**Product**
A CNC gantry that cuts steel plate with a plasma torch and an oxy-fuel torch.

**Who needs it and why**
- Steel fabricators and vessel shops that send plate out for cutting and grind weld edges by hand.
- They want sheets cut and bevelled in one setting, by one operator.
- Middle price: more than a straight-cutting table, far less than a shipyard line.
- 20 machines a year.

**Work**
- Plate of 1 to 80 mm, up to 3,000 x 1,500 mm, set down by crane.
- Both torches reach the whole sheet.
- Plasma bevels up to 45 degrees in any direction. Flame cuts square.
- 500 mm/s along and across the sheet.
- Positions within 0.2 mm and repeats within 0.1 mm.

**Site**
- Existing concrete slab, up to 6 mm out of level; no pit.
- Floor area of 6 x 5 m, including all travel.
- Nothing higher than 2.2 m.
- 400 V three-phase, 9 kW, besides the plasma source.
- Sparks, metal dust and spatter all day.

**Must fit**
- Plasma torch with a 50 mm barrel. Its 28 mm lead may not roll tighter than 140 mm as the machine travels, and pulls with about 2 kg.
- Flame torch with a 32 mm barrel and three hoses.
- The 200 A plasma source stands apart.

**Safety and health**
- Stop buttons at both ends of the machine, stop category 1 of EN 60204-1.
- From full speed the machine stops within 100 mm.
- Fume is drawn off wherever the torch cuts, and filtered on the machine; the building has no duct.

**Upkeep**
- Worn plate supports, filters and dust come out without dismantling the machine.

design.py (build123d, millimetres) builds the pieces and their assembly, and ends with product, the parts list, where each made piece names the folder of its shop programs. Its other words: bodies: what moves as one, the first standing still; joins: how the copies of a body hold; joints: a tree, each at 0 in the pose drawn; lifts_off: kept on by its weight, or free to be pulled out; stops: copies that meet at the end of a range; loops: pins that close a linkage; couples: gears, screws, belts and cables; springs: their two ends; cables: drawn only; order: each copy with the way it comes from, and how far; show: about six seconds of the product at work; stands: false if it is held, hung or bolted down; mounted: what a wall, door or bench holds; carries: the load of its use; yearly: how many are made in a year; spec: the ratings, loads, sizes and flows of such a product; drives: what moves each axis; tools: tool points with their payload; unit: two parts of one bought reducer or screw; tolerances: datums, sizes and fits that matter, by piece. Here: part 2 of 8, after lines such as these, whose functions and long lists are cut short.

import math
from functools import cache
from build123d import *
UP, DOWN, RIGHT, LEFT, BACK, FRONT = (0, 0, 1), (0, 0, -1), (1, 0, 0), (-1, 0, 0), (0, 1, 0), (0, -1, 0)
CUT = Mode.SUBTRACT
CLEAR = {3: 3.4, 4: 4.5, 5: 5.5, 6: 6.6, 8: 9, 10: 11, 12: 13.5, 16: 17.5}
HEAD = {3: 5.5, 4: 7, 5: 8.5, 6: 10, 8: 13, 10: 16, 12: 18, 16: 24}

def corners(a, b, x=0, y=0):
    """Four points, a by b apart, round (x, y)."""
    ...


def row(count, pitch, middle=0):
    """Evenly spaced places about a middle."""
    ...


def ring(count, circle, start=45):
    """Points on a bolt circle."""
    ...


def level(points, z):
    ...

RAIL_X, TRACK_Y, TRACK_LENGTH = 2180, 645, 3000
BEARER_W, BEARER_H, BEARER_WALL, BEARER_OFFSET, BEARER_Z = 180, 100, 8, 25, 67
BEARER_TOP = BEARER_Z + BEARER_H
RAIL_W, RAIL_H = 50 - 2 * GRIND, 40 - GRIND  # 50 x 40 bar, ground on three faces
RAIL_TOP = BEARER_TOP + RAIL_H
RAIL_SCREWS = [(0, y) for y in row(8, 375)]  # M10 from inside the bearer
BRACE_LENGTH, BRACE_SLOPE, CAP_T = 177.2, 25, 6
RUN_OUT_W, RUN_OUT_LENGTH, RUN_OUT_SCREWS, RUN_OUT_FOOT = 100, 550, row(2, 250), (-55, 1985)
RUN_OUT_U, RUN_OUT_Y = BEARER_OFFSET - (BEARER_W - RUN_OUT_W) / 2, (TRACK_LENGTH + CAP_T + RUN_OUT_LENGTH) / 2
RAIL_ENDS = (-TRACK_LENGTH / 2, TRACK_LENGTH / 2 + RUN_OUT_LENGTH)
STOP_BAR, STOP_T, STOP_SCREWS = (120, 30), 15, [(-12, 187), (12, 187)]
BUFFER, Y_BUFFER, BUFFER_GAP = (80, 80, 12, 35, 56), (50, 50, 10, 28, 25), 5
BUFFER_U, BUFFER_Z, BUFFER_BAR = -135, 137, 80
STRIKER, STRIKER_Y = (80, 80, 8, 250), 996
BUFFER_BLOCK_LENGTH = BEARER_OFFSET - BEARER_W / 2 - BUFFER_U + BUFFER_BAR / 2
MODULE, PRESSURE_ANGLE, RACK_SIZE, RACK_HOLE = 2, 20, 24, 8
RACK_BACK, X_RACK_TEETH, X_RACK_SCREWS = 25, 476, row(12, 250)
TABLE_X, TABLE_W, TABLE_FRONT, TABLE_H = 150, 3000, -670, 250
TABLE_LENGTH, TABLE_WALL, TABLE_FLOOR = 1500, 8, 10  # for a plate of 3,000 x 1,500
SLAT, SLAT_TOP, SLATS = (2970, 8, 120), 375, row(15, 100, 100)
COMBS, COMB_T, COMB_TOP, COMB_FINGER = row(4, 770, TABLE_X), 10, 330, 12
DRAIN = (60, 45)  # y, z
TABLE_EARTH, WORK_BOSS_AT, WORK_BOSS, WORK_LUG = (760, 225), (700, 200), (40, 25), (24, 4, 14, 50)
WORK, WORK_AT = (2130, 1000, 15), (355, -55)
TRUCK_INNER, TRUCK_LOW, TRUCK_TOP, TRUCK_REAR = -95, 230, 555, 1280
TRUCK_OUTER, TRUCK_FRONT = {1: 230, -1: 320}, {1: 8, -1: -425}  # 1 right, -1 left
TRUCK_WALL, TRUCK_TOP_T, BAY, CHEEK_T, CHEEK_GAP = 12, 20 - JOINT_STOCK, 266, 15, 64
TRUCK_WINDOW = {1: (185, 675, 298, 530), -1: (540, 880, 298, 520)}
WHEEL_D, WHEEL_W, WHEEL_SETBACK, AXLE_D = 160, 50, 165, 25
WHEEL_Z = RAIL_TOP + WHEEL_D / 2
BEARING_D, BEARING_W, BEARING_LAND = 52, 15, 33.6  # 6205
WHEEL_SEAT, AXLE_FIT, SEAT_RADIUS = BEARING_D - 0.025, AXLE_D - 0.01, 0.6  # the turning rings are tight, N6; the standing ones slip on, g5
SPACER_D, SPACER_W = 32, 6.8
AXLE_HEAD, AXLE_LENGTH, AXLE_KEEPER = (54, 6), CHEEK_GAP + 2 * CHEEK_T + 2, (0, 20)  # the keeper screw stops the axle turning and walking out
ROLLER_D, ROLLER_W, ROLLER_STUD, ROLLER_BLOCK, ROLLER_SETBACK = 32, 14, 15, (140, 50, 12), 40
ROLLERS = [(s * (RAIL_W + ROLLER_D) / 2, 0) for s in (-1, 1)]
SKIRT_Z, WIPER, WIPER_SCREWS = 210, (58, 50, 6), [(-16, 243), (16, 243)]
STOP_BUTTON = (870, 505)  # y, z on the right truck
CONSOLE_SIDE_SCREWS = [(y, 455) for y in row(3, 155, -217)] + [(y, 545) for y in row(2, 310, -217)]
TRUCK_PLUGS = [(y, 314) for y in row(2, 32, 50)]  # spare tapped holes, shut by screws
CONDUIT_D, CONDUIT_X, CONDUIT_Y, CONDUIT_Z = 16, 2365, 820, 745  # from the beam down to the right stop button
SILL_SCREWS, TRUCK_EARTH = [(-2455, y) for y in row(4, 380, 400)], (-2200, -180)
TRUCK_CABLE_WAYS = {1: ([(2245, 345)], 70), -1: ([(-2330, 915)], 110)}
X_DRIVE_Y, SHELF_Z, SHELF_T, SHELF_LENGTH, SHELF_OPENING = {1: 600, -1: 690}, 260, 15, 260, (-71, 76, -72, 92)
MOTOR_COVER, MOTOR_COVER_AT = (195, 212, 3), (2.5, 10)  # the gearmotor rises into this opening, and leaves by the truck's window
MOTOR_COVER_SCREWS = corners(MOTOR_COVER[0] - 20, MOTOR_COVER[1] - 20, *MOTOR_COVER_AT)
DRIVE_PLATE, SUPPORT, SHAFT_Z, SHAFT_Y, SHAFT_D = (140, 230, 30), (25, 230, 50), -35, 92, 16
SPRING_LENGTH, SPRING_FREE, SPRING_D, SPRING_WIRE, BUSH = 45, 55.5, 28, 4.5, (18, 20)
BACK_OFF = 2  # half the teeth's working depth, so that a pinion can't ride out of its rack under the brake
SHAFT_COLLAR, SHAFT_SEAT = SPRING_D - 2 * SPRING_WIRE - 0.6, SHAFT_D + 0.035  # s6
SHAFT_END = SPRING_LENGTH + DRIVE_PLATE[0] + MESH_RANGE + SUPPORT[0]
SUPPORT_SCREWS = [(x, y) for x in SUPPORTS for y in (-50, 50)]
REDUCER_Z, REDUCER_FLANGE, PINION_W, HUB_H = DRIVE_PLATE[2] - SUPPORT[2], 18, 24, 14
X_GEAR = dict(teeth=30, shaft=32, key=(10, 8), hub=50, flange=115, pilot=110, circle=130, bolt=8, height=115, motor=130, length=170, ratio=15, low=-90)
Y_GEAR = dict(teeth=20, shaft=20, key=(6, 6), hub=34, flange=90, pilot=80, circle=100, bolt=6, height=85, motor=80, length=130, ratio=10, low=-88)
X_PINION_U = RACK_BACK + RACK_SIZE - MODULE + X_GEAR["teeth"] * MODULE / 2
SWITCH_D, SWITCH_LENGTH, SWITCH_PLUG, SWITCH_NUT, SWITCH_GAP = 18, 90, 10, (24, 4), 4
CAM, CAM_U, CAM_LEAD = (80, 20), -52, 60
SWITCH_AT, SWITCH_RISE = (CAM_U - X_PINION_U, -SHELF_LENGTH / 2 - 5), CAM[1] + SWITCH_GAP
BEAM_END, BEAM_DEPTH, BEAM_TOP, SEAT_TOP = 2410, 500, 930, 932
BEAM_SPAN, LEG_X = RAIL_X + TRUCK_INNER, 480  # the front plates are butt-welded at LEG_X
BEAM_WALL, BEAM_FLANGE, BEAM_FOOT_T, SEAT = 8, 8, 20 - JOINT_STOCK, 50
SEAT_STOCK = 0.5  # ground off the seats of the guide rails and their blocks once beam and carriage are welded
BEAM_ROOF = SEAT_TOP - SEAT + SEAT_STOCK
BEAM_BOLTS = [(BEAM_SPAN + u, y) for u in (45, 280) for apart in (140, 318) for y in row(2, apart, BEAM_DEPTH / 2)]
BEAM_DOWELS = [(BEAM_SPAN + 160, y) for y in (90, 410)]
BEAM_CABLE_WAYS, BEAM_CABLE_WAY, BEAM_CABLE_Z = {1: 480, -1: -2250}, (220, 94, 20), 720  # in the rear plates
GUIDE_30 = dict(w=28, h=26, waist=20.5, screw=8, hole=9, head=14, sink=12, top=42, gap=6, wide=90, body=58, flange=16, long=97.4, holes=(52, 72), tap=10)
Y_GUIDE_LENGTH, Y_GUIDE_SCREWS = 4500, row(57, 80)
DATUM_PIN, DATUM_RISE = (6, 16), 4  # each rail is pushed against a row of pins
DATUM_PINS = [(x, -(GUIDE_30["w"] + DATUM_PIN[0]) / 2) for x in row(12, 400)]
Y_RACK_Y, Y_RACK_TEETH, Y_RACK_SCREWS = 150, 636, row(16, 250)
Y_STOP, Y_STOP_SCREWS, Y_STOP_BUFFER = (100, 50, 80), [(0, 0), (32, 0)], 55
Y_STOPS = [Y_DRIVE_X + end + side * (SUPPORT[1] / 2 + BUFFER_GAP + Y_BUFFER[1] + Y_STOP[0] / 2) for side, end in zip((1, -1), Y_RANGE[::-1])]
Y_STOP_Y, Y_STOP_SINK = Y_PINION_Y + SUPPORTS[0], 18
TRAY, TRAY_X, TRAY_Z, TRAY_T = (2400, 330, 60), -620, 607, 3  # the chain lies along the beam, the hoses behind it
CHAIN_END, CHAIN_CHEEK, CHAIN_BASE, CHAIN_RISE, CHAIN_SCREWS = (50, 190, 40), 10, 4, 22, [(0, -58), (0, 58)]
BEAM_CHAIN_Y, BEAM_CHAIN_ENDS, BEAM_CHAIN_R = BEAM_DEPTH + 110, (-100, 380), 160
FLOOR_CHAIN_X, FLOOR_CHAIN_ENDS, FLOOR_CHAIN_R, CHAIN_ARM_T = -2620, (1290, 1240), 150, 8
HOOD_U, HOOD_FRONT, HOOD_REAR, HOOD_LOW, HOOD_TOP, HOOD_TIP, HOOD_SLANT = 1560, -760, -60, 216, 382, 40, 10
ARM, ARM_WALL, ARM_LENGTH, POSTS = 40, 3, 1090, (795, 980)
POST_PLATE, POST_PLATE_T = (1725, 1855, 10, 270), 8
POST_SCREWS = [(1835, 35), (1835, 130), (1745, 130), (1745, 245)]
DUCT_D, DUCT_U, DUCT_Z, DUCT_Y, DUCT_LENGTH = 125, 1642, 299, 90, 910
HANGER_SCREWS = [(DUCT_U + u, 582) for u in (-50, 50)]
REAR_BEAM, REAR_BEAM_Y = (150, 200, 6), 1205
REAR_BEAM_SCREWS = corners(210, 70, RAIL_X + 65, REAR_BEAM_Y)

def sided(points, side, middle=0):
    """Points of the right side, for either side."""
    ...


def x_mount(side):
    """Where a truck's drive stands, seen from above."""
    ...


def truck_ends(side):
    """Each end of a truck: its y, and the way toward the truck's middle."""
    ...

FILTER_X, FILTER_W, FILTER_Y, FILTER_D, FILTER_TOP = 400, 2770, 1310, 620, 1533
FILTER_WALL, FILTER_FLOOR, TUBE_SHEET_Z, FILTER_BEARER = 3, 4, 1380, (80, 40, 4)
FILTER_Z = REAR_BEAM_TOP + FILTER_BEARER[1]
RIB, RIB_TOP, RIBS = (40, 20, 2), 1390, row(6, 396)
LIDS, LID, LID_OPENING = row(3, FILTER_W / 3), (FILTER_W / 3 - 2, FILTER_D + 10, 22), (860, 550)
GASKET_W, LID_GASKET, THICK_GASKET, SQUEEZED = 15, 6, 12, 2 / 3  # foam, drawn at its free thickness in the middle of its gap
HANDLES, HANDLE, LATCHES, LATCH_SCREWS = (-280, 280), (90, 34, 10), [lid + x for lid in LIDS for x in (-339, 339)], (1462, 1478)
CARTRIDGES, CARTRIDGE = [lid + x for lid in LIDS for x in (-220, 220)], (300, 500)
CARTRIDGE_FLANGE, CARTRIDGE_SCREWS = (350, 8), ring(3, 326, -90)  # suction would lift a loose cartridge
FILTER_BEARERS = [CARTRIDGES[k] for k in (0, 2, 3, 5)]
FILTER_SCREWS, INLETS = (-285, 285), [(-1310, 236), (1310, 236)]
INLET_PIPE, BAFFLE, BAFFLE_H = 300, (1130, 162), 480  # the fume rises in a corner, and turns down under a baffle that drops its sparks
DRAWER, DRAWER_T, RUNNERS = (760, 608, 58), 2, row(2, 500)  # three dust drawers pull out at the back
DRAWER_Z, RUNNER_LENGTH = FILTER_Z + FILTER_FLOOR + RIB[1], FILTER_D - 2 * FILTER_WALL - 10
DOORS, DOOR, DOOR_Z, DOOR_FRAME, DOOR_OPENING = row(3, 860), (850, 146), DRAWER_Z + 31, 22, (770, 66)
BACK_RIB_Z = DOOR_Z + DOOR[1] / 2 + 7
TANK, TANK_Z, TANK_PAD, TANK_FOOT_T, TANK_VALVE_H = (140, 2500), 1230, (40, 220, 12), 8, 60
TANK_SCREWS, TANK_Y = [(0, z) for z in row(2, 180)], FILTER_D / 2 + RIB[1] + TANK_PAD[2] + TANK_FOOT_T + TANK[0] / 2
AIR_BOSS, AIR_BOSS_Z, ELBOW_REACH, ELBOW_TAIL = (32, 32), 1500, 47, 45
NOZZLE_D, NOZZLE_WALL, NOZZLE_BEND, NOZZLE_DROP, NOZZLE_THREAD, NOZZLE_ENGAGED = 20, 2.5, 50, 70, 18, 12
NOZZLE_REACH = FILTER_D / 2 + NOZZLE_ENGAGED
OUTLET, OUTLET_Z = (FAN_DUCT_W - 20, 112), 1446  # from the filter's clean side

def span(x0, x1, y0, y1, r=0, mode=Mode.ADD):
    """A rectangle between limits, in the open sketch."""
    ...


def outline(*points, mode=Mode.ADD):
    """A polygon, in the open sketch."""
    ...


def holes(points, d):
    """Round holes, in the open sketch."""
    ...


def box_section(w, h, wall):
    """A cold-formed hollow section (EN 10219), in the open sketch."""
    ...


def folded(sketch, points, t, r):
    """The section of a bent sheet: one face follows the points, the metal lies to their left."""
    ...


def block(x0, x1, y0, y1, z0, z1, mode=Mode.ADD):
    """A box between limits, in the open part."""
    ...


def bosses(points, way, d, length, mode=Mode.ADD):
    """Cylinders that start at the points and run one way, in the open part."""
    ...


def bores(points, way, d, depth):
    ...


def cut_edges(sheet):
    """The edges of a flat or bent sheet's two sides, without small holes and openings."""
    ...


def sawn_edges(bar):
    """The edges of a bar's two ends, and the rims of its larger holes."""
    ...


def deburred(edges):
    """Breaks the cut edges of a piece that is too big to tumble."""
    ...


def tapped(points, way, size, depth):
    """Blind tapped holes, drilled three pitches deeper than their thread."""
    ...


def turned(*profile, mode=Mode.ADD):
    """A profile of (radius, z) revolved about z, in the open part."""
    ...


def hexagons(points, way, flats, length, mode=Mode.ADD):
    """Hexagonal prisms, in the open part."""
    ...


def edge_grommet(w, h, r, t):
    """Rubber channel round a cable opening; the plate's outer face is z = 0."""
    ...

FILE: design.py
def make_bearer_brace():
    """Stands across the bearer's open end, from corner to corner."""
    with BuildPart() as part:
        with BuildSketch():
            Rectangle(BRACE_LENGTH, 80)
        extrude(amount=6)
    return part.part


def make_bearer_cap():
    with BuildPart() as part:
        with BuildSketch():
            RectangleRounded(BEARER_W - BEARER_WALL, BEARER_H - BEARER_WALL, 12)
        extrude(amount=CAP_T)
    return part.part


@deburred(sawn_edges)
def make_run_out_bearer():
    """Welded to the bearer's cap, flush with its top and its inner face."""
    screws = [(0, y) for y in RUN_OUT_SCREWS]
    with BuildPart() as part:
        with BuildSketch(Plane.XZ):
            with Locations((RUN_OUT_U, BEARER_H / 2)):
                box_section(RUN_OUT_W, BEARER_H, BEARER_WALL)
        extrude(amount=(RUN_OUT_LENGTH - CAP_T) / 2, both=True)
        bores(level(screws, BEARER_H), DOWN, CLEAR[10], BEARER_WALL)
        bores(level(screws, 0), UP, 22, BEARER_WALL)  # the driver's way in
    return part.part


@deburred(sawn_edges)
def make_running_rail():
    with BuildPart() as part:
        with BuildSketch():
            span(-RAIL_W / 2, RAIL_W / 2, *RAIL_ENDS)
        extrude(amount=RAIL_H)
        tapped(level(RAIL_SCREWS + [(0, RUN_OUT_Y + y) for y in RUN_OUT_SCREWS], 0), UP, 10, 20)
        for end, way in zip(RAIL_ENDS, (BACK, FRONT)):
            tapped([(x, end, z - BEARER_TOP) for x, z in STOP_SCREWS], way, 8, 16)
    return part.part


def make_rail_stop():
    """Lies just under the rail's top: the wiper passes over it, the side rollers do not."""
    width, height = STOP_BAR
    with BuildPart() as part:
        with BuildSketch():
            span(-width / 2, width / 2, RAIL_TOP - 1 - height, RAIL_TOP - 1, 3)
            holes(STOP_SCREWS, CLEAR[8])
        extrude(amount=STOP_T)
    return part.part


def buffer(d, length, stud, stud_length, _):
    with BuildPart() as part:
        turned((0, -stud_length), (stud / 2, -stud_length), (stud / 2, 0), (d / 2, 0), (d / 2, length - 3), (d / 2 - 3, length), (0, length))
    return part.part


def make_buffer():
    return buffer(*BUFFER)


def make_buffer_block():
    """Drawn about the buffer's seat; +x runs to the bearer."""
    half = BUFFER_BAR / 2
    with BuildPart() as part:
        block(-half, BUFFER_BLOCK_LENGTH - half, -half, half, -BUFFER_BAR, 0)
        tapped([(0, 0, 0)], DOWN, BUFFER[2], BUFFER[3] + 2)
    return part.part


def make_striker():
    return hollow_bar(*STRIKER)


def rack(teeth, screws):
    """Back on x = 0, teeth toward +x, a gap on y = 0."""
    pitch, slope, line = math.pi * MODULE, math.tan(math.radians(PRESSURE_ANGLE)), RACK_SIZE - MODULE
    root, foot, tip = line - 1.25 * MODULE, pitch / 4 + 1.25 * MODULE * slope, pitch / 4 - MODULE * slope
    flanks = [p for y in row(teeth, pitch) for p in ((root, y - foot), (RACK_SIZE, y - tip), (RACK_SIZE, y + tip), (root, y + foot))]
    with BuildPart() as part:
        with BuildSketch():
            outline((0, flanks[0][1]), *flanks, (0, flanks[-1][1]))
        extrude(amount=RACK_SIZE)
        with Locations(*[(RACK_HOLE, y, RACK_SIZE) for y in screws]):
            CounterBoreHole(3.5, 5.5, 7)
    return part.part


def make_x_rack():
    return rack(X_RACK_TEETH, X_RACK_SCREWS)


# ---------------------------------------------------------------- table


@deburred(sawn_edges)
def make_table_long_wall():
    with BuildPart() as part:
        with BuildSketch():
            span(-TABLE_W / 2, TABLE_W / 2, 0, TABLE_H)
        extrude(amount=TABLE_WALL)
    return part.part


def table_side(tapped_hole, d):
    with BuildPart() as part:
        with BuildSketch():
            span(TABLE_FRONT + TABLE_WALL, TABLE_FRONT + TABLE_LENGTH - TABLE_WALL, 0, TABLE_H)
            holes([tapped_hole], d)
        extrude(amount=TABLE_WALL)
    return part.part


@deburred(cut_edges)
def make_table_left_wall():
    return table_side(TABLE_EARTH, 8)


@deburred(cut_edges)
def make_table_right_wall():
    return table_side(DRAIN, 20)  # M20 x 1.5


@deburred(cut_edges)
def make_table_floor():
    with BuildPart() as part:
        with BuildSketch():
            Rectangle(TABLE_W / 2 - TABLE_WALL, TABLE_LENGTH - 2 * TABLE_WALL)
        extrude(amount=TABLE_FLOOR)
    return part.part


@deburred(cut_edges)
def make_slat_comb():
    """Only its fingers rise between the slats, so that the fume passes to the hoods; the slots are bare, and carry the cutting current."""
    half = SLAT[1] / 2 + COMB_FINGER
    front, rear, shoulder = TABLE_FRONT + TABLE_WALL, TABLE_FRONT + TABLE_LENGTH - TABLE_WALL, SLAT_TOP - SLAT[2]
    with BuildPart() as part:
        with BuildSketch():
            span(front, rear, TABLE_FLOOR, shoulder - 25)
            span(SLATS[0] - half, rear, TABLE_FLOOR, shoulder + 12)
            for y in SLATS:
                span(max(y - half, SLATS[0]), y + half, shoulder, COMB_TOP)
            with Locations(*[(y, shoulder) for y in SLATS]):
                Rectangle(SLAT[1] + 0.6, SLAT[2], align=(Align.CENTER, Align.MIN), mode=CUT)
            holes([(y, 70) for y in row(3, 450, (front + rear) / 2)], 90)  # water runs through
        extrude(amount=COMB_T)
    return part.part


@deburred(sawn_edges)
def make_slat():
    """Both edges are bare: the cutting current passes from the plate to the combs."""
    with BuildPart() as part:
        with BuildSketch():
            Rectangle(*SLAT[:2])
        extrude(amount=SLAT[2])
    return part.part


def make_drain_cock():
    with BuildPart() as part:
        bosses([(0, 0, -TABLE_WALL)], UP, 20, TABLE_WALL)
        hexagons([(0, 0, 0), (0, 0, 42)], UP, 27, 12)
        bosses([(0, 0, 12)], UP, 32, 30)
        bosses([(0, 0, 27)], BACK, 12, 26)
        block(-28, 28, 26, 34, 19, 35)
        bores([(0, 0, -TABLE_WALL)], UP, 13, 70)
    return part.part


def make_work_boss():
    """Takes the 200 A work lead on its bare face."""
    d, length = WORK_BOSS
    with BuildPart() as part:
        bosses([(0, 0, 0)], UP, d, length)
        bores([(0, 0, 0)], UP, 12, length)
    return part.part


def make_work_lug():
    """DIN 46235, 50 mm2; its palm lies on z = 0, its barrel toward -y."""
    palm, t, barrel, length = WORK_LUG
    with BuildPart() as part:
        bosses([(0, 0, 0)], UP, palm, t)
        block(-barrel / 2 + 1, barrel / 2 - 1, -length / 2, 0, 0, t)
        bosses([(0, -length, barrel / 2 - 1)], BACK, barrel, length / 2 + 2)
        bores([(0, 0, 0)], UP, 13, t)
    return part.part


def make_work_plate():
    with BuildPart() as part:
        with BuildSketch():
            Rectangle(*WORK[:2])
        extrude(amount=WORK[2])
    return part.part


# ---------------------------------------------------------------- end trucks


def truck_wall(side, window, axle_ways, tapped_holes=(), button=None):
    """Drawn in (y, z)."""
    y0, y1, z0, z1 = TRUCK_WINDOW[side]
    with BuildPart() as part:
        with BuildSketch():
            span(TRUCK_FRONT[side], TRUCK_REAR, TRUCK_LOW, TRUCK_TOP)
            if window:
                outline((y0, z0), (y1, z0), (y1, z1), (y0 + 60, z1), (y0, z1 - 45), mode=CUT)
            if axle_ways:
                holes([(y + way * WHEEL_SETBACK, WHEEL_Z) for y, way in truck_ends(side)], AXLE_HEAD[0] + 6)
            if tapped_holes:
                holes(tapped_holes, 6)
            if button:
                holes([button], 22)  # M22 x 1.5
        extrude(amount=TRUCK_WALL)
    return part.part


@deburred(cut_edges)
def make_right_inner_wall():
    return truck_wall(1, False, True)


@deburred(cut_edges)
def make_right_outer_wall():
    return truck_wall(1, True, False, button=STOP_BUTTON)


@deburred(cut_edges)
def make_left_inner_wall():
    return truck_wall(-1, True, False, CONSOLE_SIDE_SCREWS + TRUCK_PLUGS)


@deburred(cut_edges)
def make_left_outer_wall():
    return truck_wall(-1, True, True)


def truck_top(side):
    with BuildPart() as part:
        with BuildSketch():
            span(side * (RAIL_X + TRUCK_INNER + TRUCK_WALL), side * (RAIL_X + TRUCK_OUTER[side] - TRUCK_WALL), TRUCK_FRONT[side], TRUCK_REAR)
            holes(sided(BEAM_BOLTS, side), 16)
            holes(sided(BEAM_DOWELS + REAR_BEAM_SCREWS, side), 12)
            holes(*TRUCK_CABLE_WAYS[side])
            with Locations(x_mount(side)):
                span(*SHELF_OPENING, 8, CUT)
                holes(MOTOR_COVER_SCREWS, 6)
            if side < 0:
                holes([*SILL_SCREWS, TRUCK_EARTH], 8)
            else:
                holes([(CONDUIT_X, CONDUIT_Y)], CONDUIT_D + 0.5)
        extrude(amount=TRUCK_TOP_T)
    return part.part


@deburred(cut_edges)
def make_right_truck_top():
    return truck_top(1)


@deburred(cut_edges)
def make_left_truck_top():
    return truck_top(-1)


def make_motor_cover():
    with BuildPart() as part:
        with BuildSketch():
            with Locations(MOTOR_COVER_AT):
                RectangleRounded(*MOTOR_COVER[:2], 10)
            holes(MOTOR_COVER_SCREWS, CLEAR[6])
        extrude(amount=MOTOR_COVER[2])
    return part.part


def cross_plate(side, end):
    """Drawn in (u, z). An end plate has a skirt for the roller block."""
    with BuildPart() as part:
        with BuildSketch():
            span(TRUCK_INNER + TRUCK_WALL, TRUCK_OUTER[side] - TRUCK_WALL, TRUCK_LOW, TRUCK_TOP - TRUCK_TOP_T)
            if end:
                span(-ROLLER_BLOCK[0] / 2, ROLLER_BLOCK[0] / 2, SKIRT_Z, TRUCK_LOW)
                holes(WIPER_SCREWS, 6)
        extrude(amount=TRUCK_WALL)
    return part.part


@deburred(cut_edges)
def make_right_end_plate():
    return cross_plate(1, True)


@deburred(cut_edges)
def make_left_end_plate():
    return cross_plate(-1, True)


@deburred(cut_edges)
def make_right_bulkhead():
    return cross_plate(1, False)


@deburred(cut_edges)
def make_left_bulkhead():
    return cross_plate(-1, False)


@deburred(cut_edges)
def make_wheel_cheek():
    """Drawn about the axle; the notch clears the side rollers' nuts."""
    end = TRUCK_WALL - WHEEL_SETBACK
    with BuildPart() as part:
        with BuildSketch():
            outline((end, 20), (-80, 20), (-40, -45), (end + BAY, -45), (end + BAY, 110), (end, 110))
            holes([(0, 0)], AXLE_D)
            holes([AXLE_KEEPER], 6)
        extrude(amount=CHEEK_T)
    return part.part


def drive_shelf(side):
    with BuildPart() as part:
        with BuildSketch():
            span(TRUCK_INNER + TRUCK_WALL - X_PINION_U, TRUCK_OUTER[side] - TRUCK_WALL - X_PINION_U, -SHELF_LENGTH / 2 - 25, SHELF_LENGTH / 2)
            span(*SHELF_OPENING, 8, CUT)
            holes(SUPPORT_SCREWS, 10)
            holes([SWITCH_AT], SWITCH_D)
        extrude(amount=SHELF_T)
    return part.part


@deburred(cut_edges)
def make_right_drive_shelf():
    return drive_shelf(1)


@deburred(cut_edges)
def make_left_drive_shelf():
    return drive_shelf(-1)


def make_roller_block():
    length, width, t = ROLLER_BLOCK
    with BuildPart() as part:
        with BuildSketch():
            span(-length / 2, length / 2, TRUCK_WALL - ROLLER_SETBACK, TRUCK_WALL - ROLLER_SETBACK + width)
            holes(ROLLERS, ROLLER_STUD)
        extrude(amount=t)
    return part.part


def make_wheel():
    r, w, seat, edge = WHEEL_D / 2, WHEEL_W / 2, WHEEL_SEAT / 2, 2
    shoulder = w - BEARING_W
    half = [(seat - 3, shoulder), (seat, shoulder), (seat, w - 0.8), (seat + 0.8, w), (r - edge, w), (r, w - edge)]
    with BuildPart() as part:
        turned(*half, *[(x, -z) for x, z in half[::-1]])
        fillet([e for e in part.edges().filter_by(GeomType.CIRCLE) if abs(e.radius - seat) < 0.001 and abs(e.center().Z) < shoulder + 1], SEAT_RADIUS)
    return part.part


def make_bearing_inner_ring():
    with BuildPart() as part:
        turned((AXLE_D / 2, 0), (BEARING_LAND / 2, 0), (BEARING_LAND / 2, BEARING_W), (AXLE_D / 2, BEARING_W))
    return part.part


def make_bearing_outer_ring():
    with BuildPart() as part:
        turned((BEARING_LAND / 2 + 0.02, 0.3), (22, 0.3), (22, 0), (BEARING_D / 2, 0), (BEARING_D / 2, BEARING_W), (22, BEARING_W), (22, BEARING_W - 0.3),
               (BEARING_LAND / 2 + 0.02, BEARING_W - 0.3))
        fillet(part.edges().filter_by(GeomType.CIRCLE).sort_by(SortBy.RADIUS)[-2:], 1)
    return part.part


def spacer(length):
    bore, r, edge = AXLE_D / 2 + 0.1, SPACER_D / 2, 0.4
    with BuildPart() as part:
        turned((bore, 0), (r, 0), (r, length - edge), (r - edge, length), (bore + edge, length), (bore, length - edge))
    return part.part


def make_inner_spacer():
    return spacer(WHEEL_W - 2 * BEARING_W)


def make_outer_spacer():
    return spacer(SPACER_W)


def make_axle():
    r, (head, head_t) = AXLE_FIT / 2, AXLE_HEAD
    with BuildPart() as part:
        turned((0, -head_t), (head / 2, -head_t), (head / 2, 0), (r, 0), (r, AXLE_LENGTH - 1), (r - 1, AXLE_LENGTH), (0, AXLE_LENGTH))
        bores(level([AXLE_KEEPER], -head_t), UP, CLEAR[6], head_t)
    return part.part


def make_roller_stud():
    """Cam follower's stud with its eccentric collar; z = 0 bears under the block."""
    low = -ROLLER_W - 0.6
    with BuildPart() as part:
        turned((0, low - 1), (11, low - 1), (11, low), (8, low), (8, -0.5), (11, -0.5), (11, 0), (ROLLER_STUD / 2 - 0.01, 0), (ROLLER_STUD / 2 - 0.01, 11),
               (6, 11), (6, 25), (0, 25))
        hexagons([(0, 0, low - 1), (0, 0, 20)], UP, 6, 5, CUT)
    return part.part


def make_side_roller():
    with BuildPart() as part:
        turned((8.02, -0.55), (ROLLER_D / 2, -0.55), (ROLLER_D / 2, -ROLLER_W - 0.55), (8.02, -ROLLER_W - 0.55))
    return part.part


def make_wiper():
    width, height, t = WIPER
    with BuildPart() as part:
        with BuildSketch():
            span(-width / 2, width / 2, RAIL_TOP + 0.3, RAIL_TOP + height, 2)
            with Locations(*WIPER_SCREWS):
                SlotOverall(11, CLEAR[6], rotation=90, mode=CUT)
        extrude(amount=t)
    return part.part


def make_home_switch():
    """Its sensing face is z = 0."""
    with BuildPart() as part:
        bosses([(0, 0, 0)], UP, SWITCH_D, SWITCH_LENGTH)
        bosses([(0, 0, SWITCH_LENGTH)], UP, 12, SWITCH_PLUG)
    return part.part


def make_switch_nut():
    with BuildPart() as part:
        hexagons([(0, 0, 0)], UP, *SWITCH_NUT)
        bores([(0, 0, 0)], UP, SWITCH_D, SWITCH_NUT[1])
    return part.part


def make_limit_cam():
    length, side = CAM
    with BuildPart() as part:
        with BuildSketch():
            Rectangle(length, side)
        extrude(amount=side)
    return part.part


def make_stop_button():
    """The panel's face is z = 0."""
    with BuildPart() as part:
        turned((0, -47), (10, -47), (10, -13), (11, -13), (11, 0), (14.5, 0), (14.5, 8), (10, 10), (10, 17), (20, 19), (20, 25), (15, 30), (0, 32))
    return part.part


# ---------------------------------------------------------------- sprung rack drives


def drive_plate(gear):
    """Its top is z = 0."""
    w, length, t = DRIVE_PLATE
    with BuildPart() as part:
        with BuildSketch():
            RectangleRounded(w, length, 4)
            holes([(0, 0)], gear["pilot"])
        extrude(amount=-t)
        tapped(level(ring(4, gear["circle"]), 0), DOWN, gear["bolt"], 2 * gear["bolt"])
        bores([(-w / 2, y, SHAFT_Z - REDUCER_Z) for y in (-SHAFT_Y, SHAFT_Y)], RIGHT, BUSH[0], w)
    return part.part


def make_x_drive_plate():
    return drive_plate(X_GEAR)


def make_y_drive_plate():
    return drive_plate(Y_GEAR)


def make_shaft_support():
    w, length, h = SUPPORT
    with BuildPart() as part:
        with BuildSketch():
            Rectangle(w, length)
            holes([(0, y) for _, y in SUPPORT_SCREWS[:2]], CLEAR[10])
        extrude(amount=-h)
        bores([(-w / 2, y, SHAFT_Z) for y in (-SHAFT_Y, SHAFT_Y)], RIGHT, SHAFT_D, w)
        bores([(-w / 2, 0, SHAFT_Z)], RIGHT, 8, w)
        bores([(0, y, -h) for _, y in SUPPORT_SCREWS[:2]], UP, HEAD[10] + 2, 12)
    return part.part


def make_guide_shaft():
    """z = 0 seats on the outer support; the collar carries the spring and ends the plate's travel."""
    r, fit, collar = SHAFT_D / 2 - 0.015, SHAFT_SEAT / 2, SHAFT_COLLAR / 2
    step, length = SPRING_LENGTH - BACK_OFF, SHAFT_END
    with BuildPart() as part:
        turned((0, -SUPPORT[0]), (fit - 1, -SUPPORT[0]), (fit, 1 - SUPPORT[0]), (fit, 0), (collar, 0), (collar, step), (r, step), (r, length - 1),
               (r - 1, length), (0, length))
    return part.part


def make_guide_bush():
    with BuildPart() as part:
        turned((SHAFT_D / 2, 0), (BUSH[0] / 2 + 0.02, 0), (BUSH[0] / 2 + 0.02, -BUSH[1]), (SHAFT_D / 2, -BUSH[1]))
    return part.part


def make_mesh_spring():
    with BuildPart() as part:
        turned((SPRING_D / 2 - SPRING_WIRE, 0), (SPRING_D / 2, 0), (SPRING_D / 2, SPRING_LENGTH), (SPRING_D / 2 - SPRING_WIRE, SPRING_LENGTH))
    return part.part


def servo_stator(size, length, shaft):
    """An AC servo's case on z = 0, with its winding's bore, encoder cap and two sockets toward +y."""
    with BuildPart() as part:
        with BuildSketch():
            RectangleRounded(size, size, size / 14)
        extrude(amount=size / 9)
        with BuildSketch() as body:
            Rectangle(size, size)
            chamfer(body.vertices(), size * 0.27)
        extrude(amount=length)
        bosses([(0, 0, length)], UP, size * 0.72, 25)
        bosses([(x, size / 2 - 2, length - 22) for x in (-size / 8, size / 8)], BACK, size / 6, 18)
        turned((0, 0), (shaft / 2 + 0.02, 0), (shaft / 2 + 0.02, 15), (size * 0.27 + 0.6, 15), (size * 0.27 + 0.6, length - 15),
               (shaft / 2 + 0.02, length - 15), (shaft / 2 + 0.02, length + 2), (size * 0.25, length + 2), (size * 0.25, length + 15), (0, length + 15),
               mode=CUT)
    return part.part


def servo_rotor(size, length, shaft, reach):
    """Shaft, magnet drum and encoder disc."""
    r, drum, disc = shaft / 2, size * 0.27, size * 0.22
    with BuildPart() as part:
        turned((0, -reach), (r - 0.5, -reach), (r, 0.5 - reach), (r, 15.05), (drum, 15.05), (drum, length - 15.05), (r, length - 15.05), (r, length + 7),
               (disc, length + 7), (disc, length + 9), (0, length + 9))
    return part.part


def reducer_housing(gear):
    """Its flange stands on z = 0; the pilot reaches below."""
    size, h, r = gear["flange"], gear["height"], gear["shaft"] / 2 + 4.02
    with BuildPart() as part:
        with BuildSketch():
            RectangleRounded(size, size, 8)
        extrude(amount=REDUCER_FLANGE)
        bosses([(0, 0, 0)], UP, size - 4, h)
        with BuildSketch(Plane.XY.offset(h)):
            RectangleRounded(gear["motor"], gear["motor"], gear["motor"] / 14)
        extrude(amount=-25)
        turned((0, 0), (gear["pilot"] / 2 - 0.02, 0), (gear["pilot"] / 2 - 0.02, -9), (gear["pilot"] / 2 - 1, -10), (0, -10))
        turned((0, -10), (r, -10), (r, 25), (size * 0.36, 25), (size * 0.36, h - 30), (gear["motor"] / 12 + 1, h - 30), (gear["motor"] / 12 + 1, h), (0, h),
               mode=CUT)
        bores(level(ring(4, gear["circle"]), 0), UP, CLEAR[gear["bolt"]], REDUCER_FLANGE)
    return part.part


def reducer_output(gear):
    """Planet carrier and keyed shaft; the key's seat faces +y."""
    r, end, (key_w, key_h), top = gear["shaft"] / 2, gear["low"] - REDUCER_Z, gear["key"], gear["height"] - 30.05
    shoulder, carrier, sun = end + PINION_W + HUB_H, gear["flange"] * 0.35, gear["motor"] / 12 + 0.5
    with BuildPart() as part:
        turned((0, end), (r - 1, end), (r, end + 1), (r, shoulder), (r + 4, shoulder), (r + 4, 25.05), (carrier, 25.05), (carrier, top), (sun, top),
               (sun, top - 20), (0, top - 20))
        with BuildSketch(Plane.XZ.offset(-r)):
            with Locations((0, end + 19)):
                SlotOverall(32, key_w, rotation=90)
        extrude(amount=key_h * 0.6, mode=CUT)
    return part.part


def key(width, height, length=32):
    """DIN 6885 A; its back is z = 0."""
    with BuildPart() as part:
        with BuildSketch():
            SlotOverall(length, width, rotation=90)
        extrude(amount=height)
    return part.part


def pinion(gear):
    """A tooth points toward -x, the keyway toward +y and the set screw toward +x."""
    teeth, r, (key_w, key_h) = gear["teeth"], gear["shaft"] / 2, gear["key"]
    pitch_r, angle, backlash = teeth * MODULE / 2, math.radians(PRESSURE_ANGLE), 0.04
    base_r, root_r, tip_r = pitch_r * math.cos(angle), pitch_r - 1.25 * MODULE, pitch_r + MODULE

    def flank(radius, side):
        roll = math.acos(min(base_r / radius, 1))
        half = (math.pi * MODULE / 2 - backlash) / (2 * pitch_r) + math.tan(angle) - angle - math.tan(roll) + roll
        return (-radius * math.cos(half), side * radius * math.sin(half))

    with BuildSketch() as tooth:
        with BuildLine():
            for side in (-1, 1):
                Line(flank(root_r - 1, side), flank(base_r, side))
                ThreePointArc(flank(base_r, side), flank(pitch_r, side), flank(tip_r, side))
            for radius in (root_r - 1, tip_r):
                Line(flank(radius, -1), flank(radius, 1))
        make_face()
    with BuildPart() as part:
        with BuildSketch():
            Circle(root_r)
            with PolarLocations(0, teeth):
                add(tooth.sketch)
        extrude(amount=PINION_W)
        bosses([(0, 0, PINION_W)], UP, gear["hub"], HUB_H)
        bores([(0, 0, 0)], UP, 2 * r, PINION_W + HUB_H)
        block(-key_w / 2, key_w / 2, 0, r + key_h * 0.4 + 0.1, 0, PINION_W + HUB_H, CUT)
        bores([(0, 0, PINION_W + HUB_H / 2)], RIGHT, 6, gear["hub"])
    return part.part


def make_x_pinion():
    return pinion(X_GEAR)


def make_x_key():
    return key(*X_GEAR["key"])


def make_x_reducer():
    return reducer_housing(X_GEAR)


def make_x_output_shaft():
    return reducer_output(X_GEAR)


def make_x_motor_stator():
    return servo_stator(X_GEAR["motor"], X_GEAR["length"], X_GEAR["motor"] / 6)


def make_x_motor_rotor():
    return servo_rotor(X_GEAR["motor"], X_GEAR["length"], X_GEAR["motor"] / 6, 49)


# ---------------------------------------------------------------- beam


@deburred(cut_edges)
def make_beam_left_front():
    with BuildPart() as part:
        with BuildSketch():
            span(-BEAM_END, LEG_X, TRUCK_TOP, BEAM_TOP)
        extrude(amount=BEAM_WALL)
    return part.part


@deburred(cut_edges)
def make_beam_right_front():
    """Runs down over the right truck's end, and squares the beam on it."""
    with BuildPart() as part:
        with BuildSketch():
            span(LEG_X, BEAM_END, TRUCK_TOP, BEAM_TOP)
            span(BEAM_SPAN, BEAM_END, TRUCK_LOW, TRUCK_TOP)
            holes(sided(WIPER_SCREWS, 1, RAIL_X), 6)
        extrude(amount=BEAM_WALL)
    return part.part


def beam_rear(side):
    with BuildPart() as part:
        with BuildSketch():
            span(0, side * BEAM_END, TRUCK_TOP, BEAM_TOP)
            holes(sided(HANGER_SCREWS, side, TABLE_X), 8)
            with Locations((BEAM_CABLE_WAYS[side], BEAM_CABLE_Z)):
                RectangleRounded(*BEAM_CABLE_WAY, mode=CUT)
            if side > 0:
                holes([(CONDUIT_X, CONDUIT_Z)], CONDUIT_D + 0.5)
        extrude(amount=BEAM_WALL)
    return part.part


@deburred(cut_edges)
def make_beam_left_rear():
    return beam_rear(-1)


@deburred(cut_edges)
def make_beam_right_rear():
    return beam_rear(1)


def beam_bottom(side):
    with BuildPart() as part:
        with BuildSketch():
            span(0, side * BEAM_SPAN, BEAM_WALL, BEAM_DEPTH - BEAM_WALL)
            holes(sided(POST_SCREWS, side, TABLE_X), 8)
        extrude(amount=BEAM_FLANGE)
    return part.part


@deburred(cut_edges)
def make_beam_left_bottom():
    return beam_bottom(-1)


@deburred(cut_edges)
def make_beam_right_bottom():
    return beam_bottom(1)


def beam_roof(side):
    with BuildPart() as part:
        with BuildSketch():
            span(0, side * BEAM_SPAN, BEAM_WALL, BEAM_DEPTH - BEAM_WALL)
            holes([(x, Y_RACK_Y + RACK_HOLE) for x in Y_RACK_SCREWS if x * side > 0], 6)
            holes([(x, Y_STOP_Y) for x, _ in sided(Y_STOP_SCREWS, side, Y_STOPS[side < 0])], 8)
        extrude(amount=BEAM_FLANGE)
    return part.part


@deburred(cut_edges)
def make_beam_left_roof():
    return beam_roof(-1)


@deburred(cut_edges)
def make_beam_right_roof():
    return beam_roof(1)


def make_beam_grommet():
    return edge_grommet(*BEAM_CABLE_WAY, BEAM_WALL)


@deburred(cut_edges)
def make_diaphragm():
    low, high = TRUCK_TOP + BEAM_FLANGE, BEAM_ROOF - BEAM_FLANGE
    with BuildPart() as part:
        with BuildSketch() as plate:
            span(BEAM_WALL, BEAM_DEPTH - BEAM_WALL, low, high)
            chamfer(plate.vertices(), 15)  # clears the long seams
            span(130, BEAM_DEPTH - 130, low + 70, high - 70, 50, CUT)
        extrude(amount=BEAM_FLANGE)
    return part.part


@deburred(cut_edges)
def make_beam_foot():
    """Drawn for the right end; turned over it fits the left."""
    with BuildPart() as part:
        with BuildSketch():
            span(BEAM_SPAN, BEAM_END - BEAM_WALL, BEAM_WALL, BEAM_DEPTH - BEAM_WALL)
            holes(BEAM_BOLTS, CLEAR[16])
            holes(BEAM_DOWELS, 12)
            holes(*TRUCK_CABLE_WAYS[1])
        extrude(amount=BEAM_FOOT_T)
    return part.part


@deburred(cut_edges)
def make_beam_end():
    with BuildPart() as part:
        with BuildSketch():
            span(BEAM_WALL, BEAM_DEPTH - BEAM_WALL, TRUCK_TOP, BEAM_ROOF)
        extrude(amount=BEAM_WALL)
    return part.part


def make_beam_lug():
    """Drawn in (x, z) from the beam's end; it stands on the end plate."""
    with BuildPart() as part:
        with BuildSketch() as plate:
            outline((0, 835), (12, 835), (12, 936), (-48, 936), (-48, BEAM_ROOF), (0, BEAM_ROOF))
            holes([(-18, 910)], 25)
        extrude(amount=15)
    return part.part


@deburred(sawn_edges)
def make_guide_seat():
    top = SEAT - SEAT_STOCK
    with BuildPart() as part:
        with BuildSketch():
            Rectangle(2 * BEAM_END, SEAT)
        extrude(amount=top)
        tapped([(x, 0, top) for x in Y_GUIDE_SCREWS], DOWN, 8, 15)
        bores(level(DATUM_PINS, top), DOWN, DATUM_PIN[0], DATUM_PIN[1] - DATUM_RISE + 3)
    return part.part


@deburred(cut_edges)
def make_chain_tray():
    length, width, height = TRAY
    with BuildPart() as part:
        with BuildSketch(Plane.YZ) as section:
            folded(section, [(0, height), (0, 0), (width, 0), (width, height)], TRAY_T, TRAY_T)
        extrude(amount=length / 2, both=True)
        bores([(BEAM_CHAIN_ENDS[0] - TRAY_X, BEAM_CHAIN_Y - BEAM_DEPTH + y, 0) for _, y in CHAIN_SCREWS], UP, CLEAR[6], TRAY_T)
    return part.part


def make_chain_arm():
    """Tows the floor chain; drawn about the chain's end."""
    with BuildPart() as part:
        with BuildSketch():
            span(-CHAIN_END[1] / 2, -RAIL_X - TRUCK_OUTER[-1] - FLOOR_CHAIN_X, -CHAIN_END[0] / 2, CHAIN_END[0] / 2)
            holes([(y, x) for x, y in CHAIN_SCREWS], 6)
        extrude(amount=CHAIN_ARM_T)
    return part.part

def make_chain_end():
    """End link of a cable chain, with a comb that the cables are tied to; the chain runs along x."""
    length, width, height = CHAIN_END
    with BuildPart() as part:
        with BuildSketch():
            Rectangle(length, width)
            holes(CHAIN_SCREWS, CLEAR[6])
            with Locations(*[(s * length / 2, y) for s in (-1, 1) for y in row(10, 16)]):
                Rectangle(20, 6, mode=CUT)
        extrude(amount=CHAIN_BASE)
        for side in (-1, 1):
            block(-length / 2, length / 2, side * (width / 2 - CHAIN_CHEEK), side * width / 2, 0, height)
    return part.part


def guide_section(guide, play=0):
    w, h, waist = guide["w"] / 2 + play, guide["h"] + play, guide["waist"] / 2 + play
    half = [(w, 0), (w, 0.3 * guide["h"] + play), (waist, 0.45 * guide["h"]), (waist, 0.6 * guide["h"]), (w, 0.75 * guide["h"] - play), (w, h)]
    outline(*half, *[(-y, z) for y, z in half[::-1]])


def profile_rail(guide, length, screws):
    with BuildPart() as part:
        with BuildSketch(Plane.YZ):
            guide_section(guide)
        extrude(amount=length / 2, both=True)
        with Locations(*[(x, 0, guide["h"]) for x in screws]):
            CounterBoreHole(guide["hole"] / 2, guide["head"] / 2, guide["sink"])
    return part.part


def guide_block(guide):
    top, along = guide["top"], guide["holes"][0] + 1.6 * guide["tap"]
    with BuildPart() as part:
        block(-guide["long"] / 2, guide["long"] / 2, -guide["body"] / 2, guide["body"] / 2, guide["gap"], top - 1)
        block(-along / 2, along / 2, -guide["wide"] / 2, guide["wide"] / 2, top - guide["flange"], top)
        with BuildSketch(Plane.YZ):
            guide_section(guide, 0.02)
        extrude(amount=guide["long"], both=True, mode=CUT)
        bores(level(corners(*guide["holes"]), top), DOWN, guide["tap"], guide["flange"])
    return part.part


def make_y_guide_rail():
    return profile_rail(GUIDE_30, Y_GUIDE_LENGTH, Y_GUIDE_SCREWS)


def make_y_rack():
    return rack(Y_RACK_TEETH, Y_RACK_SCREWS)


def make_y_stop():
    length, width, height = Y_STOP
    with BuildPart() as part:
        with BuildSketch():
            Rectangle(length, width)
            holes(Y_STOP_SCREWS, CLEAR[8])
        extrude(amount=height)
        bores(level(Y_STOP_SCREWS, height), DOWN, HEAD[8] + 2, Y_STOP_SINK)
        tapped([(-length / 2, 0, Y_STOP_BUFFER)], RIGHT, Y_BUFFER[2], Y_BUFFER[3] + 2)
    return part.part


@deburred(sawn_edges)
def make_rear_beam():
    w, h, wall = REAR_BEAM
    screws = [(x, y - REAR_BEAM_Y) for side in (1, -1) for x, y in sided(REAR_BEAM_SCREWS, side)]
    with BuildPart() as part:
        with BuildSketch(Plane.YZ):
            with Locations((0, h / 2)):
                box_section(w, h, wall)
        extrude(amount=BEAM_END - 4, both=True)
        bores(level(screws, 0), UP, CLEAR[12], wall)
        bores(level(screws, h), DOWN, 25, wall)  # the driver's way in
    return part.part


def make_rear_beam_cap():
    w, h, wall = REAR_BEAM
    with BuildPart() as part:
        with BuildSketch():
            RectangleRounded(w - wall, h - wall, 9)
        extrude(amount=4)
    return part.part


def make_y_limit_cam():
    return make_limit_cam()


def make_y_buffer():
    return buffer(*Y_BUFFER)


# ---------------------------------------------------------------- side hoods and ducts

HOOD_HALF = (HOOD_TOP - HOOD_LOW) / 2
HOOD_PLAN = [(HOOD_U + 3, HOOD_FRONT), (HOOD_U + HOOD_TIP, HOOD_FRONT),
             (HOOD_U + HOOD_TIP + (HOOD_REAR - HOOD_FRONT) * math.tan(math.radians(HOOD_SLANT)), HOOD_REAR), (HOOD_U + 3, HOOD_REAR)]


def hollow_bar(w, h, wall, length):
    """A length of hollow section, from z = 0 up."""
    with BuildPart() as part:
        with BuildSketch():
            box_section(w, h, wall)
        extrude(amount=length)
    return part.part


def tube(d, wall, length):
    with BuildPart() as part:
        with BuildSketch():
            Circle(d / 2)
            Circle(d / 2 - wall, mode=CUT)
        extrude(amount=length)
    return part.part


@deburred(cut_edges)
def make_hood_wall():
    with BuildPart() as part:
        with BuildSketch() as section:
            folded(section, HOOD_PLAN, 3, 3)
        extrude(amount=HOOD_HALF - 3, both=True)
        bores([(DUCT_U, HOOD_REAR, 0)], FRONT, DUCT_D - 6, 3)
    return part.part


@deburred(cut_edges)
def make_hood_plate():
    with BuildPart() as part:
        with BuildSketch():
            outline(*HOOD_PLAN)
        extrude(amount=3)
    return part.part


@deburred(cut_edges)
def make_hood_mouth():
    """Faces the open ends of the slats."""
    with BuildPart() as part:
        with BuildSketch():
            span(HOOD_FRONT, HOOD_REAR, -HOOD_HALF, HOOD_HALF)
            with Locations(*[(y, 0) for y in row(3, 222, (HOOD_FRONT + HOOD_REAR) / 2)]):
                RectangleRounded(206, 2 * HOOD_HALF - 44, 4, mode=CUT)
        extrude(amount=3)
    return part.part


def make_duct_collar():
    return tube(DUCT_D, 2, 50)


@deburred(sawn_edges)
def make_hood_arm():
    return hollow_bar(ARM, ARM, ARM_WALL, ARM_LENGTH)


def make_arm_cap():
    with BuildPart() as part:
        with BuildSketch():
            RectangleRounded(ARM - 2, ARM - 2, 5)
        extrude(amount=3)
    return part.part


def make_hood_post():
    return hollow_bar(ARM, ARM, ARM_WALL, TRUCK_TOP - POST_PLATE_T - HOOD_TOP)


def make_post_plate():
    with BuildPart() as part:
        with BuildSketch():
            span(*POST_PLATE, 5)
            holes(POST_SCREWS, CLEAR[8])
        extrude(amount=POST_PLATE_T)
    return part.part


@deburred(sawn_edges)
def make_fume_duct():
    return tube(DUCT_D, 2, DUCT_LENGTH)


@deburred(cut_edges)
def make_duct_hanger():
    with BuildPart() as part:
        with BuildSketch():
            span(-75, 75, 0, HANGER_SCREWS[0][1] + 16 - DUCT_Z)
            Circle(75)
            holes([(0, 0)], DUCT_D + 0.2)
            holes([(u - DUCT_U, z - DUCT_Z) for u, z in HANGER_SCREWS], CLEAR[8])
        extrude(amount=6)
    return part.part


def hose(*points):
    with BuildPart() as part:
        with BuildLine() as path:
            FilletPolyline(*points, radius=140) if len(points) > 2 else Line(*points)
        with BuildSketch(Plane(points[0], z_dir=Vector(points[1]) - Vector(points[0]))):
            Circle(DUCT_D / 2 + 3)
            Circle(DUCT_D / 2 - 0.02, mode=CUT)
        sweep(path=path.wire())
    return part.part


def make_hose_clip():
    """Drawn tight, with its worm toward +x."""
    r = DUCT_D / 2 + 2.98
    with BuildPart() as part:
        turned((r, -6), (r + 0.8, -6), (r + 0.8, 6), (r, 6))
        block(r, r + 11, -10, 10, -7, 7)
        hexagons([(r + 6, 10, 0)], BACK, 7, 7)
    return part.part


def make_sleeve_hose():
    return hose((0, 0, 0), (0, DUCT_Y + 40 - HOOD_REAR - 15, 0))


def riser(side, turn_z, rise_z):
    """From the duct's end to the filter's inlet."""
    x, y = FILTER_X + INLETS[side > 0][0] - TABLE_X - side * DUCT_U, FILTER_Y + INLETS[0][1] - (DUCT_Y + DUCT_LENGTH - 40)
    return hose((0, 0, 0), (0, y, 0), (0, y, turn_z - DUCT_Z), (x, y, rise_z - DUCT_Z), (x, y, FILTER_Z - 10 - DUCT_Z))


def make_right_riser_hose():
    return riser(1, 500, 640)


def make_left_riser_hose():
    return riser(-1, 590, 590)


# ---------------------------------------------------------------- filter; drawn about its middle, heights from the floor


@deburred(sawn_edges)
def make_filter_bearer():
    w, h, wall = FILTER_BEARER
    with BuildPart() as part:
        with BuildSketch(Plane.XZ):
            with Locations((0, h / 2)):
                box_section(w, h, wall)
        extrude(amount=FILTER_D / 2, both=True)
        bores([(0, y, h) for y in FILTER_SCREWS], DOWN, 10, wall)  # room to line the filter up
        bores([(0, y, 0) for y in FILTER_SCREWS], UP, 18, wall)  # the screws' way in
    return part.part


@deburred(cut_edges)
def make_filter_floor():
    with BuildPart() as part:
        with BuildSketch():
            Rectangle(FILTER_W, FILTER_D)
            holes(INLETS, DUCT_D - 6)
            holes([(x, y) for x in FILTER_BEARERS for y in FILTER_SCREWS], 8)
        extrude(amount=FILTER_FLOOR)
    return part.part


def filter_long_wall(back):
    with BuildPart() as part:
        with BuildSketch():
            span(-FILTER_W / 2, FILTER_W / 2, FILTER_Z + FILTER_FLOOR, FILTER_TOP)
            holes([(x, z) for x in LATCHES for z in LATCH_SCREWS], 5)
            if back:
                with Locations(*[(x, DOOR_Z) for x in DOORS]):
                    RectangleRounded(*DOOR_OPENING, 8, mode=CUT)
                holes([(x, AIR_BOSS_Z) for x in CARTRIDGES], NOZZLE_D + 1)
        extrude(amount=FILTER_WALL)
    return part.part


@deburred(cut_edges)
def make_filter_front():
    return filter_long_wall(False)


@deburred(cut_edges)
def make_filter_back():
    return filter_long_wall(True)


def filter_end(outlet):
    half = FILTER_D / 2 - FILTER_WALL
    with BuildPart() as part:
        with BuildSketch():
            span(-half, half, FILTER_Z + FILTER_FLOOR, FILTER_TOP)
            if outlet:
                with Locations((0, OUTLET_Z)):
                    RectangleRounded(*OUTLET, 8, mode=CUT)
        extrude(amount=FILTER_WALL)
    return part.part


@deburred(cut_edges)
def make_filter_left_end():
    return filter_end(True)


@deburred(cut_edges)
def make_filter_right_end():
    return filter_end(False)


@deburred(cut_edges)
def make_tube_sheet():
    with BuildPart() as part:
        with BuildSketch():
            Rectangle(FILTER_W - 2 * FILTER_WALL, FILTER_D - 2 * FILTER_WALL)
            holes([(x, 0) for x in CARTRIDGES], CARTRIDGE[0] + 2)
            holes([(middle + x, y) for middle in CARTRIDGES for x, y in CARTRIDGE_SCREWS], 6)
        extrude(amount=FILTER_FLOOR)
    return part.part


@deburred(sawn_edges)
def make_inlet_pipe():
    return tube(DUCT_D, 2, INLET_PIPE)


@deburred(cut_edges)
def make_spark_baffle():
    """Drawn for the right corner, about its middle height; turned over it fits the left."""
    x, y = BAFFLE
    with BuildPart() as part:
        with BuildSketch() as section:
            folded(section, [(x, FILTER_D / 2 - FILTER_WALL), (x, y), (FILTER_W / 2 - FILTER_WALL, y)], 3, 3)
        extrude(amount=BAFFLE_H / 2, both=True)
    return part.part


@deburred(sawn_edges)
def make_drawer_runner():
    return hollow_bar(*RIB, RUNNER_LENGTH)


@deburred(cut_edges)
def make_dust_drawer():
    """Drawn from its door; its length runs along -z."""
    width, length, height = DRAWER
    with BuildPart() as part:
        with BuildSketch() as section:
            folded(section, [(-width / 2, height), (-width / 2, 0), (width / 2, 0), (width / 2, height)], DRAWER_T, DRAWER_T)
        extrude(amount=-length)
    return part.part


@deburred(cut_edges)
def make_drawer_end():
    width, _, height = DRAWER
    with BuildPart() as part:
        with BuildSketch() as plate:
            span(-width / 2, width / 2, 0, height)
            fillet(plate.vertices().group_by(Axis.Y)[0], 2 * DRAWER_T)
        extrude(amount=-DRAWER_T)
    return part.part


def make_tank_pad():
    with BuildPart() as part:
        with BuildSketch():
            Rectangle(*TANK_PAD[:2])
            holes(TANK_SCREWS, 8)
        extrude(amount=TANK_PAD[2])
    return part.part


def make_header_tank():
    """Drawn about its axis, with its feet toward -y, the valves on top and the timer on its left end."""
    (d, length), foot = TANK, -TANK[0] / 2 - TANK_FOOT_T
    with BuildPart() as part:
        bosses([(-length / 2, 0, 0)], RIGHT, d, length)
        for x in (RIBS[0], RIBS[-1]):
            block(x - TANK_PAD[0] / 2, x + TANK_PAD[0] / 2, foot, foot + TANK_FOOT_T, -TANK_PAD[1] / 2, TANK_PAD[1] / 2)
            block(x - TANK_PAD[0] / 2, x + TANK_PAD[0] / 2, foot, -d / 4, -30, 30)
            bores([(x, foot, z) for _, z in TANK_SCREWS], BACK, CLEAR[8], TANK_FOOT_T)
        for x in CARTRIDGES:
            block(x - 35, x + 35, -50, 40, d / 4, d / 2 + TANK_VALVE_H)
        block(-length / 2 - 40, -length / 2, -40, 40, -50, 50)
    return part.part


def make_blow_nozzle():
    """Blows down into a cartridge; it screws out, so that the cartridge can be lifted."""
    with BuildPart() as part:
        with BuildLine() as path:
            FilletPolyline((0, 0, 0), (0, 0, NOZZLE_REACH), (0, -NOZZLE_DROP, NOZZLE_REACH), radius=NOZZLE_BEND)
        with BuildSketch():
            Circle(NOZZLE_D / 2)
            Circle(NOZZLE_D / 2 - NOZZLE_WALL, mode=CUT)
        sweep(path=path.wire())
    return part.part


def make_air_boss():
    d, length = AIR_BOSS
    return tube(d, (d - NOZZLE_D) / 2, length)  # M20 x 1.5


def make_air_elbow():
    """Its thread lies below z = 0; the hose tail points toward -y."""
    bore = NOZZLE_D - 2 * NOZZLE_WALL
    with BuildPart() as part:
        bosses([(0, 0, -16)], UP, NOZZLE_D, 16)
        hexagons([(0, 0, 0)], UP, 27, 8)
        bosses([(0, 0, 8)], UP, 24, ELBOW_REACH + 5)
        bosses([(0, 0, ELBOW_REACH)], FRONT, 19, ELBOW_TAIL)
        bores([(0, 0, -16)], UP, bore, ELBOW_REACH + 25)
        bores([(0, 0, ELBOW_REACH)], FRONT, bore - 0.5, ELBOW_TAIL)
    return part.part


@deburred(cut_edges)
def make_filter_rim():
    with BuildPart() as part:
        with BuildSketch():
            Rectangle(FILTER_W, FILTER_D)
            with Locations(*[(x, 0) for x in LIDS]):
                RectangleRounded(*LID_OPENING, 15, mode=CUT)
        extrude(amount=FILTER_WALL)
    return part.part


@deburred(sawn_edges)
def make_filter_rib():
    return hollow_bar(*RIB, RIB_TOP - FILTER_Z - FILTER_FLOOR)


@deburred(sawn_edges)
def make_back_rib():
    return hollow_bar(*RIB, RIB_TOP - BACK_RIB_Z)


def make_filter_lug():
    with BuildPart() as part:
        with BuildSketch() as plate:
            outline((0, 1395), (25, 1395), (55, 1450), (55, 1500), (0, 1500))
            fillet(plate.vertices().group_by(Axis.X)[-1], 20)
            holes([(30, 1470)], 24)
        extrude(amount=10)
    return part.part


def gasket(opening, r, t):
    """Lies 2 clear of its opening."""
    w, h = (side + 4 for side in opening)
    with BuildPart() as part:
        with BuildSketch():
            RectangleRounded(w + 2 * GASKET_W, h + 2 * GASKET_W, r + GASKET_W)
            RectangleRounded(w, h, r, mode=CUT)
        extrude(amount=t)
    return part.part


def make_lid_gasket():
    return gasket(LID_OPENING, 15, LID_GASKET)


def make_door_gasket():
    return gasket(DOOR_OPENING, 8, THICK_GASKET)


def make_duct_gasket():
    return gasket(OUTLET, 8, THICK_GASKET)


@deburred(cut_edges)
def make_filter_lid():
    length, width, skirt = LID
    with BuildPart() as part:
        with BuildSketch(Plane.YZ) as section:
            folded(section, [(width / 2, 3 - skirt), (width / 2, 3), (-width / 2, 3), (-width / 2, 3 - skirt)], 3, 3)
        extrude(amount=length / 2, both=True)
    return part.part


def make_lid_handle():
    width, height, d = HANDLE
    with BuildPart() as part:
        with BuildLine() as path:
            FilletPolyline((-width / 2, 0, 0), (-width / 2, 0, height), (width / 2, 0, height), (width / 2, 0, 0), radius=1.5 * d)
        with BuildSketch():
            with Locations((-width / 2, 0)):
                Circle(d / 2)
        sweep(path=path.wire())
    return part.part
